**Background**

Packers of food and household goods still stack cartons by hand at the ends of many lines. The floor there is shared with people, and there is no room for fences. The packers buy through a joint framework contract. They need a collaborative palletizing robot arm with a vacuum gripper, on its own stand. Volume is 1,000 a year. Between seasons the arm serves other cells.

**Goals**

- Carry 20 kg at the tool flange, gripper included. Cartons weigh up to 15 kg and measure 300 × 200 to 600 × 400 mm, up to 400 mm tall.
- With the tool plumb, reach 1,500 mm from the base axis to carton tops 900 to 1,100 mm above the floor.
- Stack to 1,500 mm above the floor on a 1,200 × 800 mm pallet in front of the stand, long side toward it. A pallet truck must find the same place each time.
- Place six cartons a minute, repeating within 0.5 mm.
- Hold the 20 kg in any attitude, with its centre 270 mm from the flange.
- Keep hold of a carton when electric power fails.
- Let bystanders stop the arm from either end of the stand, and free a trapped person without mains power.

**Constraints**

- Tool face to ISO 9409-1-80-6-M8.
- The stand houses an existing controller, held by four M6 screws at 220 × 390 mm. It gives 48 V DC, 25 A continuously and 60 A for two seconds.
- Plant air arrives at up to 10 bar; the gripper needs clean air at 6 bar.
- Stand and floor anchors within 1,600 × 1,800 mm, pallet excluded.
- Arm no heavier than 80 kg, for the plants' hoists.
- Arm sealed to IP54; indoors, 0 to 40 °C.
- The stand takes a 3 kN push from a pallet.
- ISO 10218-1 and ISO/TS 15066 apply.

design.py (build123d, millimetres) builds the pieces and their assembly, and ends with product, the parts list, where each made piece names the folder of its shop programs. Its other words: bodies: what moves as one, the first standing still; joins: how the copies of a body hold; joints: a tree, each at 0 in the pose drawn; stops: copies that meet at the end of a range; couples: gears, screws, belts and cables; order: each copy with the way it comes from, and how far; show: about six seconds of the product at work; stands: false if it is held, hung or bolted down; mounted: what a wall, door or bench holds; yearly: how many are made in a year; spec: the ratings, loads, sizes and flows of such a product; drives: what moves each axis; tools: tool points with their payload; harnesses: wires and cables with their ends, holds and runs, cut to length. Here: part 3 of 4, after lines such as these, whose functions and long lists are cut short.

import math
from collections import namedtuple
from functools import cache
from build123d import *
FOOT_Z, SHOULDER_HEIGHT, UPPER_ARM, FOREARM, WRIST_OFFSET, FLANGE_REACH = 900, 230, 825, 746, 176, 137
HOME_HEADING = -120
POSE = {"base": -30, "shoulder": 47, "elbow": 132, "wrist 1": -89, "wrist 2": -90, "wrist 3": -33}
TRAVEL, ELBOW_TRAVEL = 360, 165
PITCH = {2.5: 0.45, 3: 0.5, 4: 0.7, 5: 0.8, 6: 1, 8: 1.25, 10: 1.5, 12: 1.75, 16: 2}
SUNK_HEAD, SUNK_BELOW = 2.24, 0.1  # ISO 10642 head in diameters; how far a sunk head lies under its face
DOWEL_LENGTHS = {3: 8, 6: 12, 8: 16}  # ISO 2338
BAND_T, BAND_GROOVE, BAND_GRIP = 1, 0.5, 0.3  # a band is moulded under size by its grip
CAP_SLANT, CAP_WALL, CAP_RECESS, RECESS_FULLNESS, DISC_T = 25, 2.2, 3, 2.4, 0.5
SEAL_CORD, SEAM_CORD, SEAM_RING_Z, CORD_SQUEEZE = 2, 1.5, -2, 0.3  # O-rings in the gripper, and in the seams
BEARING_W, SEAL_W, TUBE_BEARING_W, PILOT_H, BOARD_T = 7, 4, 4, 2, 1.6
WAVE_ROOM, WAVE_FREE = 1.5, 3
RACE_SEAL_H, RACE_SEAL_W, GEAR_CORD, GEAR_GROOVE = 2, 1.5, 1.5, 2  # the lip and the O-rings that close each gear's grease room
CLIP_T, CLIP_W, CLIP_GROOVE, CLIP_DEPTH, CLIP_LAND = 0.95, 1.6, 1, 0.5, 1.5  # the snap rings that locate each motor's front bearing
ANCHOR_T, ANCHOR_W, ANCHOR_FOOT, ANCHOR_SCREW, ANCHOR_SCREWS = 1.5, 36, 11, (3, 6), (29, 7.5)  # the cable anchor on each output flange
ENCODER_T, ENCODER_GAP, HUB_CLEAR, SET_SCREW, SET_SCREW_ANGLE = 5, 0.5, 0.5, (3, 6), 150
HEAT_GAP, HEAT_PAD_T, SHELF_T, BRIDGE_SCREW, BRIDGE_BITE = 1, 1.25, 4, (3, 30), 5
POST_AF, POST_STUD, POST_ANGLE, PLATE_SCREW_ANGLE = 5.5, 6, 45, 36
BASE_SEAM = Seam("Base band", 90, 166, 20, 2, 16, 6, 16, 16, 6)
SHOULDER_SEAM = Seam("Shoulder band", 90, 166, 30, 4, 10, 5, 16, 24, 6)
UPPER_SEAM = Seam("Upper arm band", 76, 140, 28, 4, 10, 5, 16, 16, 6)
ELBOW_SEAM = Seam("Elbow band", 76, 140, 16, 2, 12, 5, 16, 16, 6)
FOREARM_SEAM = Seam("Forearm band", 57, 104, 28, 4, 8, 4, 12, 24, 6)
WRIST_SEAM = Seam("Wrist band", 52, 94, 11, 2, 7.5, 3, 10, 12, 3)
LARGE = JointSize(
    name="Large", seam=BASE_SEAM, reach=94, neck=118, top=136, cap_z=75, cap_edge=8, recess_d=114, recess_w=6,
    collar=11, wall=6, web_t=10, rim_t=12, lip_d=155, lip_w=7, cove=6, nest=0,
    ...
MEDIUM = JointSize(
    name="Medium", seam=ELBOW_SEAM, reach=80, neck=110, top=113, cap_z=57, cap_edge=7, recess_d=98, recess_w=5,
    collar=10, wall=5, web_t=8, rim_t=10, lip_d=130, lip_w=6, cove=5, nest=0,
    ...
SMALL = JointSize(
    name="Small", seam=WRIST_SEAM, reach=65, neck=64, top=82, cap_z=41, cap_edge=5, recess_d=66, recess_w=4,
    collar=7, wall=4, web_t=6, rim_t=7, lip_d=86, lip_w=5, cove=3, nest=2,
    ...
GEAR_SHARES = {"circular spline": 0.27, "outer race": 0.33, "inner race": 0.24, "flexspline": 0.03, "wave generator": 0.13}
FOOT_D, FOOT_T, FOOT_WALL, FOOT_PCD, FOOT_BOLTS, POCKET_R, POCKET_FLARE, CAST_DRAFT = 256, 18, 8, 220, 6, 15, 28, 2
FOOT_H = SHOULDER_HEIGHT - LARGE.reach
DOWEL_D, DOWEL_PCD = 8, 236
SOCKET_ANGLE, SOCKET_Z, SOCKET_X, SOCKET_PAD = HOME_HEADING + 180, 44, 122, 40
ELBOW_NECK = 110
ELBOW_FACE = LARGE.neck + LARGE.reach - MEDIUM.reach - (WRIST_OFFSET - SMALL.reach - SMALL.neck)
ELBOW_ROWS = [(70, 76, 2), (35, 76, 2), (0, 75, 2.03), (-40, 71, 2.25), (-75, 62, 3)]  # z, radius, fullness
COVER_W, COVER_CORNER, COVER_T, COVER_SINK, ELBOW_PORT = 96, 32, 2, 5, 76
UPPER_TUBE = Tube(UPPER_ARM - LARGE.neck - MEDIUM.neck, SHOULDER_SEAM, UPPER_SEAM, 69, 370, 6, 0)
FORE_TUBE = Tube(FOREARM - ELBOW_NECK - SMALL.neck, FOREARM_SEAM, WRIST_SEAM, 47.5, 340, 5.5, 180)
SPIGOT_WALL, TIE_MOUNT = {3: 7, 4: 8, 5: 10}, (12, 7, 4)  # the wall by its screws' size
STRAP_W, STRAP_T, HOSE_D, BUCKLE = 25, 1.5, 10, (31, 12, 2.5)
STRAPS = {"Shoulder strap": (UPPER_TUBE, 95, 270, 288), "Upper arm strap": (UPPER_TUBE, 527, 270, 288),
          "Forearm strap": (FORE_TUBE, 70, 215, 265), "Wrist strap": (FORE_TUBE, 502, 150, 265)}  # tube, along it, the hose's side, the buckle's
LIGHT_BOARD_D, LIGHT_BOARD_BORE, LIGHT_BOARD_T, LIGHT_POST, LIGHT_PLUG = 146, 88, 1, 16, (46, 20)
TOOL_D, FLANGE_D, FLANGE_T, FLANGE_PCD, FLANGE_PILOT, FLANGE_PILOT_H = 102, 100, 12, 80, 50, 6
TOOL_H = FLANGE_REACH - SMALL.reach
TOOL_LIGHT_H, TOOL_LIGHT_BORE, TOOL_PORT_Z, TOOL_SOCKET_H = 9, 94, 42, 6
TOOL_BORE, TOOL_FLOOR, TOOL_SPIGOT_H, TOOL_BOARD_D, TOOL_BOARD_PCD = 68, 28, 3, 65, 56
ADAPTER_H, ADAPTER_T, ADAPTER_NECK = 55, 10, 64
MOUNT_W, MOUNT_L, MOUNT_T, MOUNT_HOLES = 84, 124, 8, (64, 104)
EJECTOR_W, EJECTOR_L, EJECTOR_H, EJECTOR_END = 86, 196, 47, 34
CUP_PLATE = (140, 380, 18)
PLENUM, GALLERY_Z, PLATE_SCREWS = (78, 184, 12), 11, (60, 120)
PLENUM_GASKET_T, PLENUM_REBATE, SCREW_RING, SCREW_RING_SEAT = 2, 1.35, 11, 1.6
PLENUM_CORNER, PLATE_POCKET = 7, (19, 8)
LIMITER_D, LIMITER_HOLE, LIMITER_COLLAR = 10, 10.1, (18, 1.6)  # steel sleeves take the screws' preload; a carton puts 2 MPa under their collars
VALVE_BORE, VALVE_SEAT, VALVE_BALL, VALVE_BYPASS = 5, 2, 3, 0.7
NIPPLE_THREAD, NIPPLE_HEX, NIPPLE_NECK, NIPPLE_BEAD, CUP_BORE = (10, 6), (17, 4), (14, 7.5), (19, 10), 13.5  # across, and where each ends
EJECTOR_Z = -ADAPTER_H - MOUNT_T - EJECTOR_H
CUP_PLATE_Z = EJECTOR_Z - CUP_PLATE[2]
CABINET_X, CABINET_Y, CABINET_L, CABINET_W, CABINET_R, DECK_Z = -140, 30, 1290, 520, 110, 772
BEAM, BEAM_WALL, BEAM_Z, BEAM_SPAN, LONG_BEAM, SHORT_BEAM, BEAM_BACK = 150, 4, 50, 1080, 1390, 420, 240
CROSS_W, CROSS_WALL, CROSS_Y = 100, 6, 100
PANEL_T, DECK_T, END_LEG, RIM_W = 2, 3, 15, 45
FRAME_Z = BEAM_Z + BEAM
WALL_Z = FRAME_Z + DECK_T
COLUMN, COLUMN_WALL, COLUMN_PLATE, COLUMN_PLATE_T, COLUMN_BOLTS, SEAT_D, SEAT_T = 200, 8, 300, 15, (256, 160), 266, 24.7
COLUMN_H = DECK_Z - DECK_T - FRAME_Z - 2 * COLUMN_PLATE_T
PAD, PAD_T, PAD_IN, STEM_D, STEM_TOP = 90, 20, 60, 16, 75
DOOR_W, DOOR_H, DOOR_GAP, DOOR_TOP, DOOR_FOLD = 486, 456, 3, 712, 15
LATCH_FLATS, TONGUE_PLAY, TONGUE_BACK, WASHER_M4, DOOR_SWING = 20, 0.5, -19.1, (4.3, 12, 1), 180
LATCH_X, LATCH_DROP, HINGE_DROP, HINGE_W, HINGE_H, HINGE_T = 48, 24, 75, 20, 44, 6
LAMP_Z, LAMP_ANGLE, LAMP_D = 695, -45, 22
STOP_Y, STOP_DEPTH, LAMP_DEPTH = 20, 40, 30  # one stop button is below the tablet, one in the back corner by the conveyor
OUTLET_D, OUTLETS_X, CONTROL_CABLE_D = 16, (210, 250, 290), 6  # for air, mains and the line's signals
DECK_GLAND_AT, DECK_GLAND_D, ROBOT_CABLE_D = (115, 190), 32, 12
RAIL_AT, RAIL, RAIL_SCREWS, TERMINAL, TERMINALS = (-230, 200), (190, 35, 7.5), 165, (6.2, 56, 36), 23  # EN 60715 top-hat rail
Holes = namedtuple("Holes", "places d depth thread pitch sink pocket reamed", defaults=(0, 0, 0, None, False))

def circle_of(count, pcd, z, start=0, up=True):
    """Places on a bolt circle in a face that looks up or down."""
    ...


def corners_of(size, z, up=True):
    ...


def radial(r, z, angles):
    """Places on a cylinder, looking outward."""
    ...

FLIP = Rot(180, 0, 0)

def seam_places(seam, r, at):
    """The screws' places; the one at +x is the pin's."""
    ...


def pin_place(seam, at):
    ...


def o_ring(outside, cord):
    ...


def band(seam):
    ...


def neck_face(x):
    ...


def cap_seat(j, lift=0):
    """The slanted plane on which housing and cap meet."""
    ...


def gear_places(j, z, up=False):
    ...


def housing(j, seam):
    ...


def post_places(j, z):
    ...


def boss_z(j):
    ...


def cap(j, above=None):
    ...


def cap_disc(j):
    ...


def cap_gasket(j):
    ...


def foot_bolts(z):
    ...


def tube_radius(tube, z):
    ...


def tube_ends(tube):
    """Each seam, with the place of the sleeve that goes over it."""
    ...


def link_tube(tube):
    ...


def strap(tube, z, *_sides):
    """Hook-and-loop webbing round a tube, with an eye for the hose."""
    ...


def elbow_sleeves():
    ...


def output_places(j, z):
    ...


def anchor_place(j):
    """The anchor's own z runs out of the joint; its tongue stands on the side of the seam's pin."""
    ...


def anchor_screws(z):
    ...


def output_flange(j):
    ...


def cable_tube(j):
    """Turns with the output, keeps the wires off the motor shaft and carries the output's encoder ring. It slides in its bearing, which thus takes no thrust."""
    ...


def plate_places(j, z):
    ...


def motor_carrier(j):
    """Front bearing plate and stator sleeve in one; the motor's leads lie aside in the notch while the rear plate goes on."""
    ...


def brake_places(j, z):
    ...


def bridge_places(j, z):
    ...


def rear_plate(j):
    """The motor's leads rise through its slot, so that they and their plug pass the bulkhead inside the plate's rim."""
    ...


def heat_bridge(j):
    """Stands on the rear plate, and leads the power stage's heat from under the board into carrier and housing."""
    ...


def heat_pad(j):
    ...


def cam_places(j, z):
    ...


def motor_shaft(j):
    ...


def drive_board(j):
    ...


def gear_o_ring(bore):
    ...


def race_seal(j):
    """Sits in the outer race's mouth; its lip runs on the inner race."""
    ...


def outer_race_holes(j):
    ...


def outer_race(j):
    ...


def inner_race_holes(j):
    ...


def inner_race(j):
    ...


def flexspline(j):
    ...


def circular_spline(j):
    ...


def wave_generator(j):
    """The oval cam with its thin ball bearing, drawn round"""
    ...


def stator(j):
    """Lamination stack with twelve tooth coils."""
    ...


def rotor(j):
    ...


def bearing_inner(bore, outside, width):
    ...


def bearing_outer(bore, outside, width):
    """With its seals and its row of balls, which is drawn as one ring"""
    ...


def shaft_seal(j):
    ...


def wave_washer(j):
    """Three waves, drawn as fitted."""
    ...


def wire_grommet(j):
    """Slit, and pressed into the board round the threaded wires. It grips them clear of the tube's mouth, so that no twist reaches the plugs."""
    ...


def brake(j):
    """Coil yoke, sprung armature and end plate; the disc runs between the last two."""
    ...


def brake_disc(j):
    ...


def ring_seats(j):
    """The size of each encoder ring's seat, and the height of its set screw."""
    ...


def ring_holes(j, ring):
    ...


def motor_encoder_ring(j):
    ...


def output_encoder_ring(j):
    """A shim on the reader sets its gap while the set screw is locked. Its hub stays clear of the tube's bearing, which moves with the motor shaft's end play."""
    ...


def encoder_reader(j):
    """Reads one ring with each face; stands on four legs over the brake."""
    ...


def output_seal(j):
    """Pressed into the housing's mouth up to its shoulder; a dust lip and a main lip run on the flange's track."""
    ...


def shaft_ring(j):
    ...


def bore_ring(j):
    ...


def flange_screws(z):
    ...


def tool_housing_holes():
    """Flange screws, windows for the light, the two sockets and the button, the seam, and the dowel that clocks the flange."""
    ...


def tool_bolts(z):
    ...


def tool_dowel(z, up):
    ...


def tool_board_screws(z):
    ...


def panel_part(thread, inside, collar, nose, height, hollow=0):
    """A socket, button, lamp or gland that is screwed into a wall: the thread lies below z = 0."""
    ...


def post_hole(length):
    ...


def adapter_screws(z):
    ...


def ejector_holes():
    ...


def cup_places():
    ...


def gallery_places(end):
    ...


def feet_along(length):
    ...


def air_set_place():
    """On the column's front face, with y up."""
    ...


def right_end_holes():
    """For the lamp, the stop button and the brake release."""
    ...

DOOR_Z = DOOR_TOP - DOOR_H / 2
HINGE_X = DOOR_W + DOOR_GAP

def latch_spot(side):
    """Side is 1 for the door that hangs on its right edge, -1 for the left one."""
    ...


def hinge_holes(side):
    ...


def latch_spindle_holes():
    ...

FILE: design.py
def make_shoulder_o_ring():
    return o_ring(SHOULDER_SEAM.bore, SEAM_CORD)


def make_base_band():
    return band(BASE_SEAM)


def make_shoulder_housing():
    return housing(LARGE, SHOULDER_SEAM)


def make_upper_arm_tube():
    return link_tube(UPPER_TUBE)


def make_elbow_o_ring():
    return o_ring(ELBOW_SEAM.bore, SEAM_CORD)


def make_shoulder_band():
    return band(SHOULDER_SEAM)


def make_elbow_housing():
    return housing(MEDIUM, UPPER_SEAM)


def make_medium_motor_carrier():
    return motor_carrier(MEDIUM)


def make_medium_stator():
    return stator(MEDIUM)


def make_medium_rear_plate():
    return rear_plate(MEDIUM)


def make_medium_brake():
    return brake(MEDIUM)


def make_medium_encoder_reader():
    return encoder_reader(MEDIUM)


def make_medium_circular_spline():
    return circular_spline(MEDIUM)


def make_medium_outer_race():
    return outer_race(MEDIUM)


def make_medium_race_seal():
    return race_seal(MEDIUM)


def make_medium_spline_o_ring():
    return gear_o_ring(MEDIUM.spline_ring)


def make_medium_race_o_ring():
    return gear_o_ring(MEDIUM.race_ring)


def make_medium_motor_shaft():
    return motor_shaft(MEDIUM)


def make_medium_rotor():
    return rotor(MEDIUM)


def make_medium_wave_generator():
    return wave_generator(MEDIUM)


def make_medium_brake_disc():
    return brake_disc(MEDIUM)


def make_medium_motor_encoder_ring():
    return motor_encoder_ring(MEDIUM)


def make_medium_inner_race():
    return inner_race(MEDIUM)


def make_medium_flexspline():
    return flexspline(MEDIUM)


def make_medium_output_flange():
    return output_flange(MEDIUM)


def make_medium_cable_tube():
    return cable_tube(MEDIUM)


def make_medium_output_encoder_ring():
    return output_encoder_ring(MEDIUM)


def make_medium_shaft_seal():
    return shaft_seal(MEDIUM)


def make_medium_wave_washer():
    return wave_washer(MEDIUM)


def make_medium_drive_board():
    return drive_board(MEDIUM)


def make_medium_shaft_ring():
    return shaft_ring(MEDIUM)


def make_medium_bore_ring():
    return bore_ring(MEDIUM)


def make_medium_output_seal():
    return output_seal(MEDIUM)


def make_medium_tube_bearing_inner():
    return bearing_inner(MEDIUM.tube_d, MEDIUM.tube_bearing_d, TUBE_BEARING_W)


def make_medium_tube_bearing_outer():
    return bearing_outer(MEDIUM.tube_d, MEDIUM.tube_bearing_d, TUBE_BEARING_W)


def make_medium_wire_grommet():
    return wire_grommet(MEDIUM)


def make_medium_heat_bridge():
    return heat_bridge(MEDIUM)


def make_medium_heat_pad():
    return heat_pad(MEDIUM)


def make_medium_bearing_inner():
    return bearing_inner(MEDIUM.shaft_d, MEDIUM.bearing_d, BEARING_W)


def make_medium_bearing_outer():
    return bearing_outer(MEDIUM.shaft_d, MEDIUM.bearing_d, BEARING_W)


def make_upper_arm_band():
    return band(UPPER_SEAM)


def make_elbow_band():
    return band(ELBOW_SEAM)


def make_forearm_tube():
    return link_tube(FORE_TUBE)


def make_forearm_o_ring():
    return o_ring(FOREARM_SEAM.bore, SEAM_CORD)


def make_wrist_o_ring():
    return o_ring(WRIST_SEAM.bore, SEAM_CORD)


def make_forearm_band():
    return band(FOREARM_SEAM)


def make_wrist_housing():
    return housing(SMALL, WRIST_SEAM)


def make_small_motor_carrier():
    return motor_carrier(SMALL)


def make_small_stator():
    return stator(SMALL)


def make_small_rear_plate():
    return rear_plate(SMALL)


def make_small_brake():
    return brake(SMALL)


def make_small_encoder_reader():
    return encoder_reader(SMALL)


def make_small_circular_spline():
    return circular_spline(SMALL)


def make_small_outer_race():
    return outer_race(SMALL)


def make_small_race_seal():
    return race_seal(SMALL)


def make_small_spline_o_ring():
    return gear_o_ring(SMALL.spline_ring)


def make_small_race_o_ring():
    return gear_o_ring(SMALL.race_ring)


def make_small_motor_shaft():
    return motor_shaft(SMALL)


def make_small_rotor():
    return rotor(SMALL)


def make_small_wave_generator():
    return wave_generator(SMALL)


def make_small_brake_disc():
    return brake_disc(SMALL)


def make_small_motor_encoder_ring():
    return motor_encoder_ring(SMALL)


def make_small_inner_race():
    return inner_race(SMALL)


def make_small_flexspline():
    return flexspline(SMALL)


def make_small_output_flange():
    return output_flange(SMALL)


def make_small_cable_tube():
    return cable_tube(SMALL)


def make_small_output_encoder_ring():
    return output_encoder_ring(SMALL)


def make_small_shaft_seal():
    return shaft_seal(SMALL)


def make_small_wave_washer():
    return wave_washer(SMALL)


def make_small_drive_board():
    return drive_board(SMALL)


def make_small_shaft_ring():
    return shaft_ring(SMALL)


def make_small_bore_ring():
    return bore_ring(SMALL)


def make_small_output_seal():
    return output_seal(SMALL)


def make_small_tube_bearing_inner():
    return bearing_inner(SMALL.tube_d, SMALL.tube_bearing_d, TUBE_BEARING_W)


def make_small_tube_bearing_outer():
    return bearing_outer(SMALL.tube_d, SMALL.tube_bearing_d, TUBE_BEARING_W)


def make_small_wire_grommet():
    return wire_grommet(SMALL)


def make_small_bearing_inner():
    return bearing_inner(SMALL.shaft_d, SMALL.bearing_d, BEARING_W)


def make_small_bearing_outer():
    return bearing_outer(SMALL.shaft_d, SMALL.bearing_d, BEARING_W)


def make_wrist_band():
    return band(WRIST_SEAM)


def make_tool_socket():
    return panel_part(12, 8, 14, 10, TOOL_SOCKET_H, (7, 5))


def make_teach_button():
    return panel_part(12, 12, 15, 10, 4)


def make_large_cap_gasket():
    return cap_gasket(LARGE)


def make_large_cap_disc():
    return cap_disc(LARGE)


def make_large_cap():
    return cap(LARGE)


def make_medium_cap_gasket():
    return cap_gasket(MEDIUM)


def make_medium_cap():
    return cap(MEDIUM)


def make_medium_cap_disc():
    return cap_disc(MEDIUM)


def make_small_cap_gasket():
    return cap_gasket(SMALL)


def make_small_cap():
    return cap(SMALL)


def make_small_cap_disc():
    return cap_disc(SMALL)


def make_plenum_o_ring():
    return o_ring(SCREW_RING + 2 * SEAL_CORD, SEAL_CORD)


def make_shoulder_strap():
    return strap(*STRAPS["Shoulder strap"])


def make_upper_arm_strap():
    return strap(*STRAPS["Upper arm strap"])


def make_forearm_strap():
    return strap(*STRAPS["Forearm strap"])


def make_wrist_strap():
    return strap(*STRAPS["Wrist strap"])


# ======== The list of pieces
PIECES, PLACES, BODIES, JOINS, JOINTS, STOPS, COUPLES, DRIVES = {}, {}, {"stand": []}, [], [], [], [], []
GREY, WHITE, BLACK, CABINET_GREY = "#c4c5ca paint", "#eeeeef paint", "#17171b paint", "#868a99 paint"
CAP_WHITE, CAP_GREY, BAND_BLUE, LIGHT_GREEN = "#f6f5f5 plastic", "#a9abb0 plastic", "#1c2c9c plastic", "#8ff5c8 plastic"
BRIGHT_SCREWS = [(6, 10), (6, 16), (6, 20)]  # on the deck and the gripper
UP, DOWN = (0, 0, 1), (0, 0, -1)


def point(frame, *at):
    return [round(v, 4) for v in (frame * Pos(*at or (0, 0, 0))).position]


def heading(frame, way=UP):
    return [round(v, 7) for v in (frame * Pos(*way)).position - frame.position]


def male(d, pitch, z0, z1):
    return {"male": True, "d": d, "pitch": pitch, "from": [0, 0, z0], "to": [0, 0, z1]}


def threads_of(patterns):
    return [{"male": False, "d": holes.d, "pitch": holes.pitch, "from": point(place), "to": point(place, 0, 0, -holes.thread)}
            for holes in patterns if holes.thread for place in holes.places]


def made(name, material, finish, **more):
    PIECES[name] = {"folder": name.lower().replace(" ", "_"), "material": material, "finish": finish, **more}


def bought(name, what, finish, material, grams, **more):
    PIECES[name] = {"bought": what, "finish": finish, "material": material, "grams": round(grams, 1), **more}


for name in ("Foot", "Base housing", "Shoulder housing", "Upper arm tube", "Elbow housing"):
    made(name, "aluminium A356", GREY)
for name in ("Elbow end", "Forearm tube", "Wrist housing"):
    made(name, "aluminium A356", WHITE)
for seam in (BASE_SEAM, SHOULDER_SEAM, UPPER_SEAM, ELBOW_SEAM, FOREARM_SEAM, WRIST_SEAM):
    made(seam.name, "silicone", BAND_BLUE)
for name in ("Base cap", "Base lid"):
    made(name, "PC-ABS", CAP_WHITE)
for name in ("Base light ring", "Tool light ring"):
    made(name, "PC", LIGHT_GREEN)
for name in ("Light board", "Tool board"):
    made(name, "FR4", "green plastic")
for name in ("Tool housing", "Tool flange", "Gripper mount"):
    made(name, "aluminium 6061-T6", "aluminium")
made("Elbow cover", "ABS", CAP_WHITE)
made("Gripper adapter", "aluminium 6061-T6", "black anodised")
made("Cup plate", "acetal (POM)", CAP_WHITE)
made("Plenum gasket", "foam", "black rubber")
made("Cable anchor", "stainless steel 304", "stainless steel")
for name in ("Pallet beam", "Side beam", "Cross beam", "Beam cap", "Foot pad", "Column", "Column plate", "Pedestal foot", "Pedestal tube", "Pedestal seat",
             "Tray foot", "Tray post", "Tray rib", "Tray"):
    made(name, "mild steel S235", BLACK)
for name in ("Cabinet floor", "Cabinet rim", "Cabinet left end", "Cabinet right end", "Cabinet back", "Cabinet front", "Door stop", "Left door", "Right door"):
    made(name, "steel DC01", CABINET_GREY)
made("Deck", "mild steel S235", "#2a2530 paint")

for j in (LARGE, MEDIUM, SMALL):
    n, skin = j.name, CAP_GREY if j is SMALL else CAP_WHITE
    made(f"{n} cap", "PC-ABS", skin)
    made(f"{n} cap disc", "PC", skin)
    made(f"{n} cap gasket", "foam", "#b8b9be rubber")
    made(f"{n} output flange", *(("aluminium 7075-T6", "black anodised") if j is SMALL else ("steel C45", "blackened steel")))
    made(f"{n} cable tube", "stainless steel 304", "stainless steel")
    made(f"{n} motor carrier", "aluminium 6061-T6", "aluminium")
    made(f"{n} rear plate", "aluminium 6061-T6", "aluminium")
    made(f"{n} motor shaft", "steel C45", "steel")
    made(f"{n} drive board", "FR4", "green plastic")
    if j.bridge:
        made(f"{n} heat bridge", "aluminium 6063-T6", "aluminium")
        bought(f"{n} heat pad", f"thermal gap pad 3 W/m K, {j.bridge.shelf} x {j.bridge.width} x {HEAT_PAD_T}", "#8fa3c8 rubber", "silicone", j.bridge.width / 12)
    reducer = (f"strain wave reducer: cup-type component set size {j.gear}, {j.ratio}:1, "
               f"on a sealed crossed roller output bearing of {j.race_d} roller circle for {j.race_nm} N m of tilt")
    for part, share in GEAR_SHARES.items():
        bought(f"{n} {part}", reducer, "steel", "steel", share * j.grams["gear"])
    bought(f"{n} race seal", reducer, "black rubber", "rubber NBR", j.race_d / 130)
    for part, bore in (("spline", j.spline_ring), ("race", j.race_ring)):
        bought(f"{n} {part} O-ring", f"ORING {bore}x{GEAR_CORD}", "black rubber", "rubber NBR", bore / 150)
    PIECES[f"{n} inner race"]["threads"] = threads_of(inner_race_holes(j))
    PIECES[f"{n} outer race"]["threads"] = threads_of(outer_race_holes(j))
    motor = f"frameless servo motor {j.stator_d} x {j.stator_len}, 48 V {j.amps} A, {j.motor_nm} N m, {j.peak_amps} A peak"
    bought(f"{n} stator", motor, "copper", "steel", j.grams["stator"])
    bought(f"{n} rotor", motor, "blackened steel", "steel", j.grams["rotor"])
    holder = f"spring-applied power-off brake {j.brake_d} x {j.brake_len}, 48 V 10 W, {j.brake_nm} N m"
    bought(f"{n} brake", holder, "zinc steel", "steel", 0.9 * j.grams["brake"])
    bought(f"{n} brake disc", holder, "#6b5136 plastic", "steel", 0.1 * j.grams["brake"])
    encoder = f"dual magnetic ring encoder {j.encoder_d}, 19 and 17 bit, 3.3 V"
    bought(f"{n} encoder reader", encoder, "#15305c plastic", "FR4", j.brake_d / 5)
    for part in ring_seats(j):
        bought(f"{n} {part}", f"magnetic {part} {j.encoder_d} x {ENCODER_T} on a hub", "blackened steel", "steel", j.encoder_d ** 2 / 55, threads=threads_of(ring_holes(j, part)))
    sizes = f"{j.shaft_d}x{j.bearing_d}x{BEARING_W}"
    for part in ("inner", "outer"):
        bought(f"{n} bearing {part}", f"BEARING {j.bearing}" if j is SMALL else f"ball bearing {j.bearing}-2RS {sizes}", "steel", "steel", j.shaft_d * 0.44)
        bought(f"{n} tube bearing {part}", f"ball bearing {j.tube_bearing}-2RS {j.tube_d}x{j.tube_bearing_d}x{TUBE_BEARING_W}", "steel", "steel", j.tube_d * 0.13)
    bought(f"{n} shaft seal", f"rotary shaft seal NBR {j.shaft_d}x{j.seal_d}x{SEAL_W}", "black rubber", "rubber NBR", j.shaft_d / 12)
    bought(f"{n} wave washer", f"wave spring washer for a {j.bearing_d} mm bearing, {j.wave_t} thick, {WAVE_FREE} high when free", "blackened steel", "spring steel",
           j.bearing_d * j.wave_t / 20, flexible=True)
    bought(f"{n} output seal", f"low-friction rotary shaft seal NBR {j.lip_d}x{j.lip_seat_d}x{j.lip_w}, without spring, with dust lip, greased", "black rubber", "rubber NBR",
           j.lip_d * j.lip_w / 50)
    for part, size in (("shaft ring", j.shaft_d), ("bore ring", j.bearing_d)):
        bought(f"{n} {part}", f"flat wire snap ring {CLIP_W} x {CLIP_T} for a {size} mm {part.split()[0]}", "blackened steel", "spring steel", size / 28, flexible=True)
    bought(f"{n} wire grommet", f"slit strain-relief grommet for a {j.board_bore} mm hole, two bores", "black rubber", "silicone", j.board_bore ** 2 / 240)

SEAM_RINGS = {BASE_SEAM.bore: "Shoulder O-ring", ELBOW_SEAM.bore: "Elbow O-ring", FOREARM_SEAM.bore: "Forearm O-ring", WRIST_SEAM.bore: "Wrist O-ring"}
for bore, name in SEAM_RINGS.items():
    bought(name, f"ORING {bore - 2 * SEAM_CORD:g}x{SEAM_CORD}", "black rubber", "rubber NBR", bore / 150)
bought("Plenum O-ring", f"ORING {SCREW_RING}x{SEAL_CORD}", "black rubber", "rubber NBR", 0.1)
for length in (7, 8, 10, 16, 25, 32, 40, 43):
    bought(f"Post {length}", f"hexagon spacer M3 x {length}, male and female", "brass", "brass", 0.21 * length,
           threads=[male(3, PITCH[3], 0, -POST_STUD), *threads_of([post_hole(length)])])
for name in STRAPS:
    bought(name, f"hook-and-loop hose strap {STRAP_W} x {round(7 * tube_radius(*STRAPS[name][:2]), -1):g}", "black fabric", "fabric", 12)
bought("Strap buckle", f"loop buckle for {STRAP_W} mm webbing", "white plastic", "acetal (POM)", 1)
EJECTOR = "multistage vacuum ejector 250 L/min with normally open supply valve, non-return valve, blow-off valve, vacuum switch and silencer, 24 V 3 W"
bought("Ejector", EJECTOR, "aluminium", "aluminium", 620, threads=threads_of(ejector_holes()))
bought("Ejector valve", EJECTOR, "#474c57 plastic", "PA6-GF30", 90)
bought("Ejector silencer", EJECTOR, "#474c57 plastic", "PA6-GF30", 40)
bought("Suction cup", "bellows suction cup 58, 2.5 folds", "#14995e rubber", "silicone", 20)
bought("Cup valve", f"suction cup fitting M10x1 with sealing ring, self-closing ball valve and {VALVE_BYPASS} bypass", "aluminium", "aluminium", 6,
       threads=[male(NIPPLE_THREAD[0], 1, 0, -NIPPLE_THREAD[1])])
bought("Compression limiter", f"flanged compression limiter for M6, {LIMITER_D} x {CUP_PLATE[2] - PLATE_POCKET[1]}, collar {LIMITER_COLLAR[0]}", "zinc steel", "steel", 6.2)
bought("Gallery plug", "plug M10x1, coated with thread sealant", "white plastic", "PA6", 1, threads=[male(10, 1, 0, -8)])
bought("Base socket", "M23 panel socket, 4 power poles of 28 A with PE on the shell and 4 signal poles, M20x1.5 with sealing ring", "chrome", "brass", 60, threads=[male(20, 1.5, 0, -12)])
bought("Tool socket", "M8 panel socket, 8 poles, M12x1 with thread sealant", "chrome", "brass", 9, threads=[male(12, 1, 0, -8)])
bought("Teach button", "push button 12 mm, IP65, 24 V, with thread sealant", "blackened steel", "stainless steel", 8, threads=[male(12, 1, 0, -12)])
LEVELLER = f"levelling foot M{STEM_D}, 10 kN, with a turning spindle and an anchor sole"
bought("Levelling foot", LEVELLER, "zinc steel", "steel", 135, threads=[male(STEM_D, 2, 20, STEM_TOP)])
bought("Foot sole", LEVELLER, "blackened steel", "steel", 1480)
for name, side in (("Hinge frame leaf", 1), ("Hinge door leaf", -1)):
    bought(name, "cabinet hinge 40 x 44, screwed from behind", "#9da1ad paint", "zinc", 35, threads=threads_of(hinge_holes(side)))
bought("Latch body", "quarter-turn cabinet lock 22 with detent", "chrome", "zinc", 40, threads=[male(LAMP_D, 1.5, 0, -16)])
bought("Latch spindle", "quarter-turn cabinet lock 22 with detent", "chrome", "zinc", 15, threads=threads_of(latch_spindle_holes()))
bought("Latch tongue", "cranked lock tongue 40", "zinc steel", "steel", 22)
bought("Panel nut", "panel nut M22x1.5", "zinc steel", "steel", 8, threads=threads_of([Holes([Pos(0, 0, 4)], LAMP_D, 4, 4, 1.5)]))
bought("Corner lamp", "LED pilot lamp 22 mm, green, 24 V 0.5 W", "#3fe58f plastic", "PC", 18, threads=[male(LAMP_D, 1.5, 0, -LAMP_DEPTH)])
bought("Hose gland", "bulkhead push-in fitting M22x1.5 for 10 mm hose", "black plastic", "PA6", 14, threads=[male(LAMP_D, 1.5, 0, -10)])
bought("Stop button", "emergency stop button 22 mm, two break contacts, 24 V", "red plastic", "PC", 60, threads=[male(LAMP_D, 1.5, 0, -STOP_DEPTH)])
bought("Release switch", "key switch 22 mm, spring return, one make contact, 60 V 2 A", "black plastic", "PC", 60, threads=[male(LAMP_D, 1.5, 0, -STOP_DEPTH)])
bought("Buffer battery", "sealed lead buffer battery module 1.2 Ah with a charger for 48 V, and a regulated 48 V output behind a 1 A fuse", "#3a3d44 paint", "steel", 2600)
bought("Air service unit", "air service unit G1/4 on a wall bracket, 1000 L/min, 16 bar in: lockable shut-off and dump valve, 5 micron filter, "
       "relieving regulator with gauge set to 6 bar, push-in fittings for 10 mm hose", "#3a3d44 paint", "aluminium", 520)
bought("Cable gland", "cable gland M16x1.5 for 4 to 8 mm", "black plastic", "PA6", 7, threads=[male(OUTLET_D, 1.5, 0, -10)])
bought("Gland nut", "lock nut M16x1.5", "black plastic", "PA6", 2, threads=threads_of([Holes([Pos(0, 0, 5)], OUTLET_D, 5, 5, 1.5)]))
bought("Deck gland", "split cable gland M32x1.5, for a cable with its plugs on", "black plastic", "PA6", 30, threads=[male(DECK_GLAND_D, 1.5, 0, -12)])
bought("Deck gland nut", "lock nut M32x1.5", "black plastic", "PA6", 5, threads=threads_of([Holes([Pos(0, 0, 6)], DECK_GLAND_D, 6, 6, 1.5)]))
bought("Terminal rail", f"top-hat rail 35 x 7.5 with {TERMINALS} push-in terminals, 4 mm2 32 A, those for PE and screen bridged, the two for the minus, "
       "and the plus with the charger's 1 A fuse terminal", "#9a9c9f plastic", "PA6", 230)
bought("Tablet", "wireless teach tablet, 13 inch", "black plastic", "PC", 800, prop=True)
bought("Grommet", f"grommet for a {OUTLET_D} mm hole", "black rubber", "rubber EPDM", 2)
bought("Tie mount", "self-adhesive cable tie mount 12 x 7", "white plastic", "PA6", 0.3)
bought("Washer", "large plain washer ISO 7093 for M4, 4.3 x 12 x 1", "zinc steel", "steel", 0.8)
PIECES["Clinch nut"] = {"bought": "CLINCH M6"}
PIECES["Foot nut"] = {"bought": f"ISO4035 M{STEM_D}"}
PIECES["Earth stud"] = {"bought": "STUD M6x16"}
PIECES["Earth nut"] = {"bought": "ISO4032 M6"}
PIECES["Set screw"] = {"bought": f"ISO4026 M{SET_SCREW[0]}x{SET_SCREW[1]}"}
for size, length in DOWEL_LENGTHS.items():
    PIECES[f"Dowel {size}"] = {"bought": f"ISO2338 {size}x{length}"}


# ======== Where the copies go, what holds them, and in which order
def put(piece, place, body="stand"):
    PLACES.setdefault(piece, []).append(place)
    copy = f"{piece}-{len(PLACES[piece])}"
    BODIES.setdefault(body, []).append(copy)
    return copy


def step(copies, frame, way, travel):
    return {"put": copies if isinstance(copies, list) else [copies], "from": heading(frame, way), "travel": travel}


def group(name, steps, frame, way, travel):
    return [{"group": name, "steps": steps}, step(f"@{name}", frame, way, travel)]


def screws(d, length, frame, places, body="stand", sunk=False):
    """Puts screws that all point one way, and gives their step. Each is set with medium thread locker."""
    piece = f"{'Sunk screw' if sunk else 'Cap screw'} M{d}x{length}"
    PIECES[piece] = {"bought": f"{'ISO10642' if sunk else 'ISO4762'} M{d}x{length}", "finish": "zinc steel" if (d, length) in BRIGHT_SCREWS else "blackened steel"}
    return step([put(piece, frame * place, body) for place in places], frame * places[0], UP, length + 5)


def seam_pin(seam, face, sleeve, body):
    """Pressed into the sleeve before the spigot comes."""
    place = pin_place(seam, face)
    pin = put(f"Dowel {seam.pin}", place * Pos(0, 0, -DOWEL_LENGTHS[seam.pin] - SUNK_BELOW), body)
    JOINS.append([pin, sleeve, "press"])
    return step(pin, place, UP, 15)


def close_seam(seam, face, body):
    d, length = seam.screw, seam.length
    piece = f"Seam screw M{d}x{length}"
    bought(piece, f"countersunk screw DIN 965 M{d}x{length}, 8.8", "blackened steel", "steel", d * d * length / 150, threads=[male(d, PITCH[d], -d / 2, -length)])
    places = seam_places(seam, seam.r - BAND_GROOVE - SUNK_BELOW, face)
    steps = [step(put(piece, place, body), place, UP, length + 5) for place in places]
    return [*steps, {"put": [put(seam.name, face, body)], "in_place": "opened"}]  # a closed ring, stretched over the joint


def seam_ring(seam, face, body):
    return {"put": [put(SEAM_RINGS[seam.bore], face * Pos(0, 0, SEAM_RING_Z), body)], "in_place": "opened"}  # rolled into its groove


def hinge(name, on, moves, frame, way=UP, **more):
    JOINTS.append({"name": name, "type": "hinge", "on": on, "moves": moves, "at": point(frame), "axis": heading(frame, way), **more})


def next_wrist(frame, angle):
    return frame * Pos(0, 0, -SMALL.reach - SMALL.neck) * Rot(0, 0, angle) * Rot(0, -90, 0)


WORLD = Pos(0, 0, 0)
FOOT_AT = Pos(0, 0, FOOT_Z)
J1_AT = FOOT_AT * Pos(0, 0, SHOULDER_HEIGHT) * Rot(0, 0, HOME_HEADING + POSE["base"] + 90)
J2_AT = J1_AT * neck_face(LARGE.neck + LARGE.reach) * Rot(0, 0, 180 + POSE["shoulder"])
J3_AT = J2_AT * Pos(UPPER_ARM, 0, 0) * Rot(0, 0, 180)
ELBOW_AT = J2_AT * Pos(UPPER_ARM, 0, -MEDIUM.reach - ELBOW_FACE) * Rot(0, 0, POSE["elbow"])
J4_AT = ELBOW_AT * Pos(FOREARM, 0, 0) * Rot(0, 180, 0)
J5_AT = next_wrist(J4_AT, 180 - POSE["wrist 1"])
J6_AT = next_wrist(J5_AT, POSE["wrist 2"])
TOOL_AT = J6_AT * Rot(0, 0, POSE["wrist 3"]) * Pos(0, 0, -FLANGE_REACH)
TUBE_AT = {UPPER_TUBE: J2_AT * neck_face(LARGE.neck), FORE_TUBE: ELBOW_AT * neck_face(ELBOW_NECK)}

# The housing lies on the body "case"; the output flange sits in the sleeve, which lies on the body "driven"
Joint = namedtuple("Joint", "name size at housing neck case sleeve driven moves_case way")
ARM = [Joint("base", LARGE, J1_AT, "Base housing", BASE_SEAM, "shoulder link", FOOT_AT * Pos(0, 0, FOOT_H), "stand", True, UP),
       Joint("shoulder", LARGE, J2_AT, "Shoulder housing", SHOULDER_SEAM, "upper arm", J1_AT * neck_face(LARGE.neck), "shoulder link", True, UP),
       Joint("elbow", MEDIUM, J3_AT, "Elbow housing", UPPER_SEAM, "upper arm", ELBOW_AT * Pos(0, 0, ELBOW_FACE), "forearm", False, UP),
       Joint("wrist 1", SMALL, J4_AT, "Wrist housing", WRIST_SEAM, "forearm", J5_AT * neck_face(SMALL.neck), "wrist 1 link", False, DOWN),
       Joint("wrist 2", SMALL, J5_AT, "Wrist housing", WRIST_SEAM, "wrist 1 link", J6_AT * neck_face(SMALL.neck), "wrist 2 link", False, UP),
       Joint("wrist 3", SMALL, J6_AT, "Wrist housing", WRIST_SEAM, "wrist 2 link", TOOL_AT * Pos(0, 0, TOOL_H), "tool", False, UP)]
PARTS = {}


def build_joint(joint):
    """Places one joint's parts, and gives the steps that build it on the bench. There its encoder is zeroed, from the flange's keyway to the neck's pin."""
    j, at, case, driven, spins = joint.size, joint.at, joint.case, joint.driven, f"{joint.name} rotor"
    out, half_cord = joint.sleeve * Pos(0, 0, j.reach), (GEAR_CORD - CORD_SQUEEZE) / 2
    p = PARTS[joint.name] = {"housing": put(joint.housing, at, case)}
    for frame, body, parts in (
            (at, case, ["motor carrier", "stator", "rear plate", "brake", "encoder reader", "circular spline", "outer race"]),
            (at, spins, ["motor shaft", "rotor", "wave generator", "brake disc", "motor encoder ring"]),
            (out, driven, ["inner race", "flexspline", "output flange", "cable tube"]), (at, driven, ["output encoder ring"]),
            (at * Pos(0, 0, j.seal0), case, ["shaft seal"]), (at * Pos(0, 0, j.rear0 + BEARING_W), case, ["wave washer"]),
            (at * Pos(0, 0, j.board0), case, ["drive board", "wire grommet"]), (at * Pos(0, 0, j.lip0), case, ["output seal"]),
            (at * Pos(0, 0, j.gear0 + 1), case, ["race seal"]), (at * Pos(0, 0, j.seal0 - half_cord), case, ["spline O-ring"]),
            (out * Pos(0, 0, j.gear0 + half_cord), driven, ["race O-ring"]),
            (at * Pos(0, 0, j.bearing1), case, ["bore ring"]), (at * Pos(0, 0, j.bearing0 - CLIP_T), spins, ["shaft ring"])):
        p.update({part: put(f"{j.name} {part}", frame, body) for part in parts})
    p["anchor"] = put("Cable anchor", out * anchor_place(j), driven)
    front, rear = ([put(f"{j.name} bearing {ring}", at * Pos(0, 0, z), body) for ring, body in (("inner", spins), ("outer", case))] for z in (j.bearing0, j.rear0))
    guide = [put(f"{j.name} tube bearing {ring}", at * Pos(0, 0, j.ring0 - TUBE_BEARING_W), body) for ring, body in (("inner", driven), ("outer", spins))]
    JOINS.extend([[p["shaft seal"], p["motor carrier"], "press"], [front[1], p["motor carrier"], "glue"], [p["stator"], p["motor carrier"], "glue"],
                  [front[0], p["motor shaft"], "press"], [rear[0], p["motor shaft"], "press"], [p["rotor"], p["motor shaft"], "glue"],
                  [p["cable tube"], p["output flange"], "glue"], [guide[1], p["motor shaft"], "glue"],
                  [p["output seal"], p["housing"], "press"], [p["race seal"], p["outer race"], "press"]])

    limit = ELBOW_TRAVEL if joint.name == "elbow" else TRAVEL
    on, moves = (driven, case) if joint.moves_case else (case, driven)
    hinge(joint.name, on, moves, at * Pos(0, 0, j.cup0), joint.way, range=[-limit - POSE[joint.name], limit - POSE[joint.name]])
    hinge(spins, case, spins, at * Pos(0, 0, j.stack0), joint.way)
    COUPLES.append({"follows": spins, "drive": joint.name, "ratio": j.ratio if joint.moves_case else -j.ratio,
                    "between": [p["wave generator"], p["flexspline"]], "unit": True})
    DRIVES.append({"joint": joint.name, "by": [p["stator"], p["rotor"]], "rated": j.rated, "peak": j.peak, "speed": j.speed, "brake": True})

    def encoder_ring(ring, body):
        seat, z = ring_seats(j)[ring]
        place = at * radial(seat / 2 + SET_SCREW[1], z, [SET_SCREW_ANGLE])[0]
        return [step(p[ring], at, UP, 60), step(put("Set screw", place, body), place, UP, 20)]

    far = 2 * j.r
    shaft = [{"put": [p["motor shaft"]]}, step(p["rotor"], at, UP, far), step(rear, at, UP, far)]
    # The front bearing lies between a shoulder and a snap ring on each of its rings, and so takes the gear's thrust both ways.
    # A sleeve backs its inner ring through the seal's bore while the shaft is pressed in
    motor = [{"put": [p["motor carrier"]]}, step(front, at, UP, far), {"put": [p["bore ring"]], "in_place": "opened"}, step(p["stator"], at, UP, far),
             *group(f"{joint.name} shaft", shaft, at, UP, far), {"put": [p["shaft ring"]], "in_place": "opened"},
             step(p["wave washer"], at, UP, far), step(p["rear plate"], at, UP, far), screws(*j.plate_screw, at, plate_places(j, j.plate1), case),
             step(p["shaft seal"], at, DOWN, 20), step(p["wave generator"], at, DOWN, 30), screws(*j.cam_screw, at, cam_places(j, j.shaft0 - j.cam_web), spins)]
    # Grease holds both O-rings in their grooves while the gear goes in; thread locker seals the output screws
    gear = [{"put": [p[part] for part in ("circular spline", "outer race", "inner race", "flexspline", "race seal")]},
            step(p["spline O-ring"], at, UP, 10), step(p["race O-ring"], at, DOWN, 10)]
    output = [{"put": [p["output flange"]]}, step(p["cable tube"], at, UP, 40), seam_ring(j.seam, joint.sleeve, driven),
              step(p["anchor"], at, DOWN, 40), screws(*ANCHOR_SCREW, out * anchor_place(j), anchor_screws(ANCHOR_T), driven)]
    return [{"put": [p["housing"]]}, seam_pin(joint.neck, at * neck_face(j.neck), p["housing"], case), *group(f"{joint.name} motor", motor, at, DOWN, far + 30),
            *group(f"{joint.name} gear", gear, at, DOWN, far),
            screws(*j.gear_screw[:2], at, gear_places(j, j.bulk1, up=True), case), step(p["output seal"], at, DOWN, 20),
            *group(f"{joint.name} output", output, at, DOWN, far + 30), screws(*j.output_screw[:2], out, output_places(j, j.gear0 - j.web_t), driven),
            step([p["brake"], p["brake disc"]], at, UP, 80), *encoder_ring("motor encoder ring", spins), step(p["encoder reader"], at, UP, 60),
            screws(*j.brake_screw, at, brake_places(j, j.reader0 + BOARD_T), case),
            step(guide, at, UP, 60), *encoder_ring("output encoder ring", driven), *heat_path(joint), posts(joint, j.board_post, j.plate1)]


def heat_path(joint):
    """A wrist's power stage loses under 3 W, which its board sheds alone."""
    j, at = joint.size, joint.at
    if not j.bridge:
        return []
    bridge, pad = (put(f"{j.name} heat {part}", at, joint.case) for part in ("bridge", "pad"))
    JOINS.append([pad, bridge, "glue"])  # self-adhesive
    return [step(bridge, at, UP, 80), screws(*BRIDGE_SCREW, at, bridge_places(j, j.plate1 + BRIDGE_SCREW[1] - BRIDGE_BITE), joint.case), step(pad, at, UP, 40)]


def posts(joint, length, z):
    return step([put(f"Post {length}", joint.at * place, joint.case) for place in post_places(joint.size, z)], joint.at, UP, 80)


def close_joint(joint):
    """Board, grommet and cap, once the links have met."""
    j, at, case, p = joint.size, joint.at, joint.case, PARTS[joint.name]
    gasket = put(f"{j.name} cap gasket", at * cap_seat(j).location, case)
    steps = [step(p["drive board"], at, UP, 60), posts(joint, LIGHT_POST if joint.name == "base" else j.cap_post, j.board0 + BOARD_T),
             step(p["wire grommet"], at, UP, 20), step(gasket, at, UP, 100)]
    if joint.name == "base":
        z = j.board0 + BOARD_T + LIGHT_POST
        steps += [step(put("Light board", at * Pos(0, 0, z), case), at, UP, 30), posts(joint, j.cap_post - LIGHT_POST - LIGHT_BOARD_T, z + LIGHT_BOARD_T)]
        covers = [put(piece, at, case) for piece in ("Base cap", "Base light ring", "Base lid")]
        JOINS.extend([upper, lower, "glue"] for lower, upper in zip(covers, covers[1:]))
        steps += group("lit cap", [{"put": covers[:1]}, *(step(cover, at, UP, 20) for cover in covers[1:])], at, UP, 110)
    else:
        covers = [put(f"{j.name} cap", at, case)]
        steps.append(step(covers, at, UP, 110))
    disc = put(f"{j.name} cap disc", at * Pos(0, 0, j.top - CAP_RECESS), case)
    JOINS.extend([[gasket, p["housing"], "glue"], [disc, covers[-1], "glue"]])  # both are self-adhesive
    return [*steps, screws(3, 6, at, post_places(j, boss_z(j) + CAP_WALL), case), step(disc, at, UP, 10)]


def build_tool_end():
    at, board_z = TOOL_AT, FLANGE_T + TOOL_SPIGOT_H
    case, dowel = put("Tool housing", at, "tool"), put(f"Dowel {DOWEL_D}", at * tool_dowel(DOWEL_D, True)[0], "tool")
    JOINS.append([dowel, case, "press"])
    steps = [{"put": [case]}, seam_pin(WRIST_SEAM, ARM[-1].sleeve, case, "tool"), step(dowel, at, DOWN, 20)]
    for piece, place in zip(("Tool socket", "Tool socket", "Teach button"), tool_housing_holes()[2].places):
        steps.append(step(put(piece, at * place, "tool"), at * place, UP, 20))
    JOINS.append(["Tool light ring-1", "Tool housing-1", "glue"])
    steps.append(step(put("Tool light ring", at, "tool"), at, DOWN, 20))
    flange = [{"put": [put("Tool flange", at, "tool")]}, step(put("Tool board", at * Pos(0, 0, board_z), "tool"), at, UP, 20),
              screws(3, 8, at, tool_board_screws(board_z + BOARD_T), "tool")]
    return [*group("tool end", steps, at, DOWN, 40), *close_seam(WRIST_SEAM, ARM[-1].sleeve, "tool"),
            *group("flange", flange, at, DOWN, 30), screws(5, 16, at, flange_screws(5.5), "tool")]


def build_tube(piece, tube, body):
    link = put(piece, TUBE_AT[tube], body)
    steps, PARTS[piece] = [{"put": [link]}], []
    for seam, end in tube_ends(tube):
        x = math.sqrt((seam.bore / 2 - SPIGOT_WALL[seam.screw]) ** 2 - TIE_MOUNT[1] ** 2 / 4)
        mount = put("Tie mount", TUBE_AT[tube] * end * Pos(-x, 0, TIE_MOUNT[0] / 2 + 1 - seam.depth) * Rot(0, 90, 0), body)
        JOINS.append([mount, link, "glue"])
        PARTS[piece].append(mount)
        steps += [step(mount, TUBE_AT[tube] * end, DOWN, 30), seam_ring(seam, TUBE_AT[tube] * end, body)]
    return steps


def build_arm():
    base, shoulder, elbow, *wrist = ARM
    dowels = [put(f"Dowel {DOWEL_D}", FOOT_AT * place) for place in circle_of(2, DOWEL_PCD, -9)]
    JOINS.extend([dowel, "Pedestal seat-1", "press"] for dowel in dowels)
    socket = FOOT_AT * radial(SOCKET_X, SOCKET_Z, [SOCKET_ANGLE])[0]
    footed = [{"put": [put("Foot", FOOT_AT)]}, step(put("Base socket", socket), socket, UP, 30), seam_pin(BASE_SEAM, base.sleeve, "Foot-1", "stand"),
              *group("base joint", build_joint(base), base.at, UP, 60), *close_seam(BASE_SEAM, base.sleeve, base.driven)]  # its socket is wired from below
    holes = foot_bolts(FOOT_T - 3)
    bolts = [{"put": [bolt], "path": [[0, 0, 35], point(WORLD, hole.position.X, hole.position.Y, 0)]}  # from the side, into their pockets
             for bolt, hole in zip(screws(12, 30, FOOT_AT, holes)["put"], holes)]
    steps = [step(dowels, WORLD, UP, 20), *group("footed base", footed, WORLD, UP, 30), *bolts,
             *group("shoulder joint", build_joint(shoulder), shoulder.at, UP, 60), *close_seam(BASE_SEAM, shoulder.sleeve, shoulder.driven)]
    for piece, tube, joint in (("Upper arm tube", UPPER_TUBE, elbow), ("Forearm tube", FORE_TUBE, wrist[0])):
        at = TUBE_AT[tube]
        steps += [*group(piece.lower(), build_tube(piece, tube, joint.case), at, UP, 50), *close_seam(tube.start, at, joint.case),
                  *group(f"{joint.name} joint", build_joint(joint), at, UP, 50), *close_seam(tube.end, joint.at * neck_face(joint.size.neck), joint.case)]
        if joint is elbow:
            end = put("Elbow end", ELBOW_AT, "forearm")
            pinned = [{"put": [end]}, *(seam_pin(seam, ELBOW_AT * face, end, "forearm") for seam, face in elbow_sleeves())]
            steps += group("elbow end", pinned, ELBOW_AT, DOWN, 50) + close_seam(ELBOW_SEAM, elbow.sleeve, "forearm")
    for before, joint in zip(wrist, wrist[1:]):
        steps += group(f"{joint.name} joint", build_joint(joint), before.at, DOWN, 40) + close_seam(WRIST_SEAM, before.sleeve, before.driven)
    steps += build_tool_end()
    for joint in ARM:
        steps += close_joint(joint)
    cover = put("Elbow cover", ELBOW_AT * Pos(0, 0, ELBOW_ROWS[-1][0] + COVER_SINK - COVER_T), "forearm")
    JOINS.append([cover, "Elbow end-1", "glue"])  # self-adhesive
    return [*steps, step(cover, ELBOW_AT, DOWN, 20)]


def build_gripper():
    at, under, ejector = TOOL_AT, TOOL_AT * Pos(0, 0, CUP_PLATE_Z), TOOL_AT * Pos(0, 0, EJECTOR_Z)
    dowel = put(f"Dowel {DOWEL_D}", at * tool_dowel(-9, True)[0], "tool")
    adapter = [{"put": [put("Gripper adapter", at, "tool")]}, step(dowel, at, UP, 20)]
    JOINS.append([dowel, "Gripper adapter-1", "press"])
    manifold = [{"put": [put("Cup plate", under, "tool")]},
                step([put("Compression limiter", under * place, "tool") for place in corners_of(PLATE_SCREWS, PLATE_POCKET[1])], at, DOWN, 25),
                step([put("Plenum O-ring", ejector * place, "tool") for place in corners_of(PLATE_SCREWS, -SCREW_RING_SEAT / 2)], at, UP, 10)]
    JOINS.append(["Plenum gasket-1", "Ejector-1", "glue"])  # self-adhesive
    end = (EJECTOR_L + EJECTOR_END) / 2
    steps = [*group("adapter", adapter, at, DOWN, 20), screws(8, 20, at, tool_bolts(-ADAPTER_T), "tool"),
             step(put("Gripper mount", at * Pos(0, 0, -ADAPTER_H - MOUNT_T), "tool"), at, DOWN, 20),
             screws(6, 20, at, adapter_screws(SUNK_BELOW - ADAPTER_H - MOUNT_T), "tool", sunk=True),
             step([put(piece, ejector * Pos(0, y, 0), "tool") for piece, y in (("Ejector", 0), ("Ejector valve", -end), ("Ejector silencer", end))], at, DOWN, 20),
             screws(6, 20, at, corners_of(MOUNT_HOLES, -ADAPTER_H), "tool"),
             step(put("Plenum gasket", ejector * Pos(0, 0, -PLENUM_GASKET_T), "tool"), at, DOWN, 20), *group("manifold", manifold, at, DOWN, 20),
             screws(6, 25, under, corners_of(PLATE_SCREWS, PLATE_POCKET[1] - LIMITER_COLLAR[1], up=False), "tool")]
    for side in (1, -1):
        steps.append(step([put("Gallery plug", under * place, "tool") for place in gallery_places(side)], at, (0, side, 0), 15))
    cups, valves = ([put(piece, under * place, "tool") for place in cup_places()] for piece in ("Suction cup", "Cup valve"))
    JOINS.extend([cup, valve, "press"] for valve, cup in zip(valves, cups))
    steps += [step(valves, at, DOWN, 15), step(cups, at, DOWN, 15)]
    for piece, (tube, z, side, buckle_side) in STRAPS.items():
        link, body = ("Upper arm tube-1", "upper arm") if tube is UPPER_TUBE else ("Forearm tube-1", "forearm")
        webbing = put(piece, TUBE_AT[tube] * Pos(0, 0, z) * Rot(0, 0, side), body)
        r, ahead = tube_radius(tube, z - STRAP_W / 2), tube_radius(tube, z + STRAP_W / 2)
        place = TUBE_AT[tube] * radial((r + ahead) / 2 + STRAP_T, z, [buckle_side])[0] * Rot(0, math.degrees(math.atan2(ahead - r, STRAP_W)), 0)
        buckle = put("Strap buckle", place, body)
        JOINS.extend([[webbing, link, "tie"], [buckle, webbing, "sew"]])
        steps += [{"put": [webbing], "in_place": "wound"}, step(buckle, place, UP, 10)]
    return steps


CABINET_AT = Pos(CABINET_X, CABINET_Y, 0)
FRONT_AT = CABINET_AT * Pos(0, PANEL_T - CABINET_W / 2, 0) * Rot(90, 0, 0)  # the front panel's inner face, with y up
LAMP_AT, STOP_AT, RELEASE_AT = (CABINET_AT * Pos(CABINET_L / 2, 0, WALL_Z) * place for place in right_end_holes().places)
COLUMN_AT = Pos(0, 0, FRAME_Z + COLUMN_PLATE_T)
AIR_SET_AT = COLUMN_AT * air_set_place()
LEFT_END_AT = CABINET_AT * Pos(-CABINET_L / 2, 0, WALL_Z) * Rot(0, 0, 180)


def weld(piece, place, way, *onto):
    """MIG, fillet or stitched."""
    copy = put(piece, place)
    JOINS.extend([copy, other, "weld"] for other in onto)
    return step(copy, WORLD, way, 40)


def build_frame():
    sides = [("Pallet beam", CABINET_X - BEAM_SPAN / 2, LONG_BEAM), ("Side beam", CABINET_X + BEAM_SPAN / 2, SHORT_BEAM)]
    places = [Pos(x, BEAM_BACK, BEAM_Z + BEAM / 2) * Rot(90, 0, 0) for _, x, _ in sides]
    steps = [{"put": [put("Pallet beam", places[0])]}]
    for y in (CROSS_Y, -CROSS_Y):
        steps.append(weld("Cross beam", Pos(sides[0][1] + BEAM / 2, y, BEAM_Z + BEAM / 2) * Plane.YZ.location, (1, 0, 0), "Pallet beam-1"))
    steps.append(weld("Side beam", places[1], (1, 0, 0), "Cross beam-1", "Cross beam-2"))
    feet = []
    for (piece, x, length), place in zip(sides, places):
        steps += [weld("Beam cap", place * Pos(0, 0, z), (0, way, 0), f"{piece}-1") for z, way in ((-DECK_T, 1), (length, -1))]
        for along in feet_along(length):
            steps.append(weld("Foot pad", Pos(x, BEAM_BACK - along, BEAM_Z - PAD_T), DOWN, f"{piece}-1"))
            spot = Pos(x, BEAM_BACK - along, 0) * Rot(0, 0, {PAD_IN: 90, LONG_BEAM - PAD_IN: 270}.get(along, 0 if x > 0 else 180))
            foot = [put("Levelling foot", spot), put("Foot sole", spot)]
            feet += group(foot[0].lower(), [{"put": foot}, step(put("Foot nut", spot * Pos(0, 0, BEAM_Z - PAD_T) * FLIP), WORLD, UP, STEM_TOP)], WORLD, DOWN, STEM_TOP)
    return [*steps, weld("Column plate", Pos(0, 0, FRAME_Z), UP, "Cross beam-1", "Cross beam-2"),
            weld("Column", COLUMN_AT, UP, "Column plate-1"),
            weld("Column plate", Pos(0, 0, FRAME_Z + COLUMN_PLATE_T + COLUMN_H), UP, "Column-1"), *feet]


def from_inside(fitting):
    """Turns a step into one that comes down through the open top of the cabinet."""
    return {"put": fitting["put"], "path": [[fitting["travel"] * v for v in fitting["from"]], [0, 0, DECK_Z]]}


def build_door(name, side):
    body, lock = name.lower(), f"{name.lower()} lock"
    at = FRONT_AT * Pos(side * HINGE_X / 2, DOOR_Z, 0)
    latch = at * Pos(*latch_spot(side), PANEL_T)
    barrel = [put("Latch body", latch, body), put("Latch spindle", latch, lock)]
    steps, behind = [step(put(name, at, body), at, UP, 40)], []
    for end in (1, -1):
        pin = FRONT_AT * Pos(side * HINGE_X, DOOR_Z + end * (DOOR_H / 2 - HINGE_DROP), PANEL_T) * Rot(0, 0, 90 - 90 * side)
        steps.append(step([put("Hinge frame leaf", pin), put("Hinge door leaf", pin, body)], at, UP, 20))
        behind += [screws(4, 6, pin * Pos(0, 0, -PANEL_T), hinge_holes(leaf)[0].places, on) for leaf, on in ((1, "stand"), (-1, body))]
    hinge(body, "stand", body, pin * Pos(0, 0, HINGE_T), (0, 1, 0), range=[0, DOOR_SWING], after={lock: 90, "shoulder": -40}, holds_by="hand")
    STOPS.append({"joint": body, "at": DOOR_SWING, "between": steps[-1]["put"]})
    hinge(lock, body, lock, latch, (0, 0, -side), range=[0, 90], holds_by=barrel)
    behind += [step(put("Panel nut", latch * Pos(0, 0, -PANEL_T - 4), body), at, DOWN, 0), step(put("Latch tongue", latch, lock), at, DOWN, 0),
               step(put("Washer", latch * Pos(0, 0, TONGUE_BACK) * FLIP, lock), at, DOWN, 0), screws(4, 8, latch, [Pos(0, 0, TONGUE_BACK - WASHER_M4[2]) * FLIP], lock)]
    return [*steps, step(barrel, at, UP, 30), *(from_inside({**fitting, "travel": RIM_W + 7}) for fitting in behind)]


def clinch_nuts(sheet, places):
    nuts = [put("Clinch nut", place * FLIP) for place in places]
    JOINS.extend([copy, sheet, "press"] for copy in nuts)
    return step(nuts, WORLD, DOWN, 10)

def wall_mounts():
    """Tie mounts inside the cabinet: for each of the four panel fittings one on its end wall, and one on the back wall, which has one more for the battery."""
    inside, back = CABINET_L / 2 - PANEL_T, CABINET_Y + CABINET_W / 2 - PANEL_T
    walls = {"right end": [Pos(CABINET_X + inside, y, LAMP_Z - 150) * Rot(0, -90, 0) for y in (STOP_AT.position.Y, -80, RELEASE_AT.position.Y)],
             "left end": [Pos(CABINET_X - inside, 130, LAMP_Z - 100) * Rot(0, 0, 180) * Rot(0, -90, 0)],
             "back": [Pos(x, back, z) * Rot(90, 0, 0) for x, z in ((0, 480), (0, 430), (0, 530), (-400, 600), (0, 330))]}
    steps, PARTS["cabinet"] = [], []
    for wall, places in walls.items():
        mounts = [put("Tie mount", place) for place in places]
        JOINS.extend([mount, f"Cabinet {wall}-1", "glue"] for mount in mounts)
        PARTS["cabinet"] += mounts
        steps.append(from_inside(step(mounts, places[0], UP, 70)))
    return steps


def panel_fitting(piece, place, curved):
    """In a rolled corner the nut bears on its rim."""
    return [step(put(piece, place), place, UP, 50), from_inside(step(put("Panel nut", place * Pos(0, 0, -PANEL_T - 4 - 0.85 * curved)), place, DOWN, 70))]
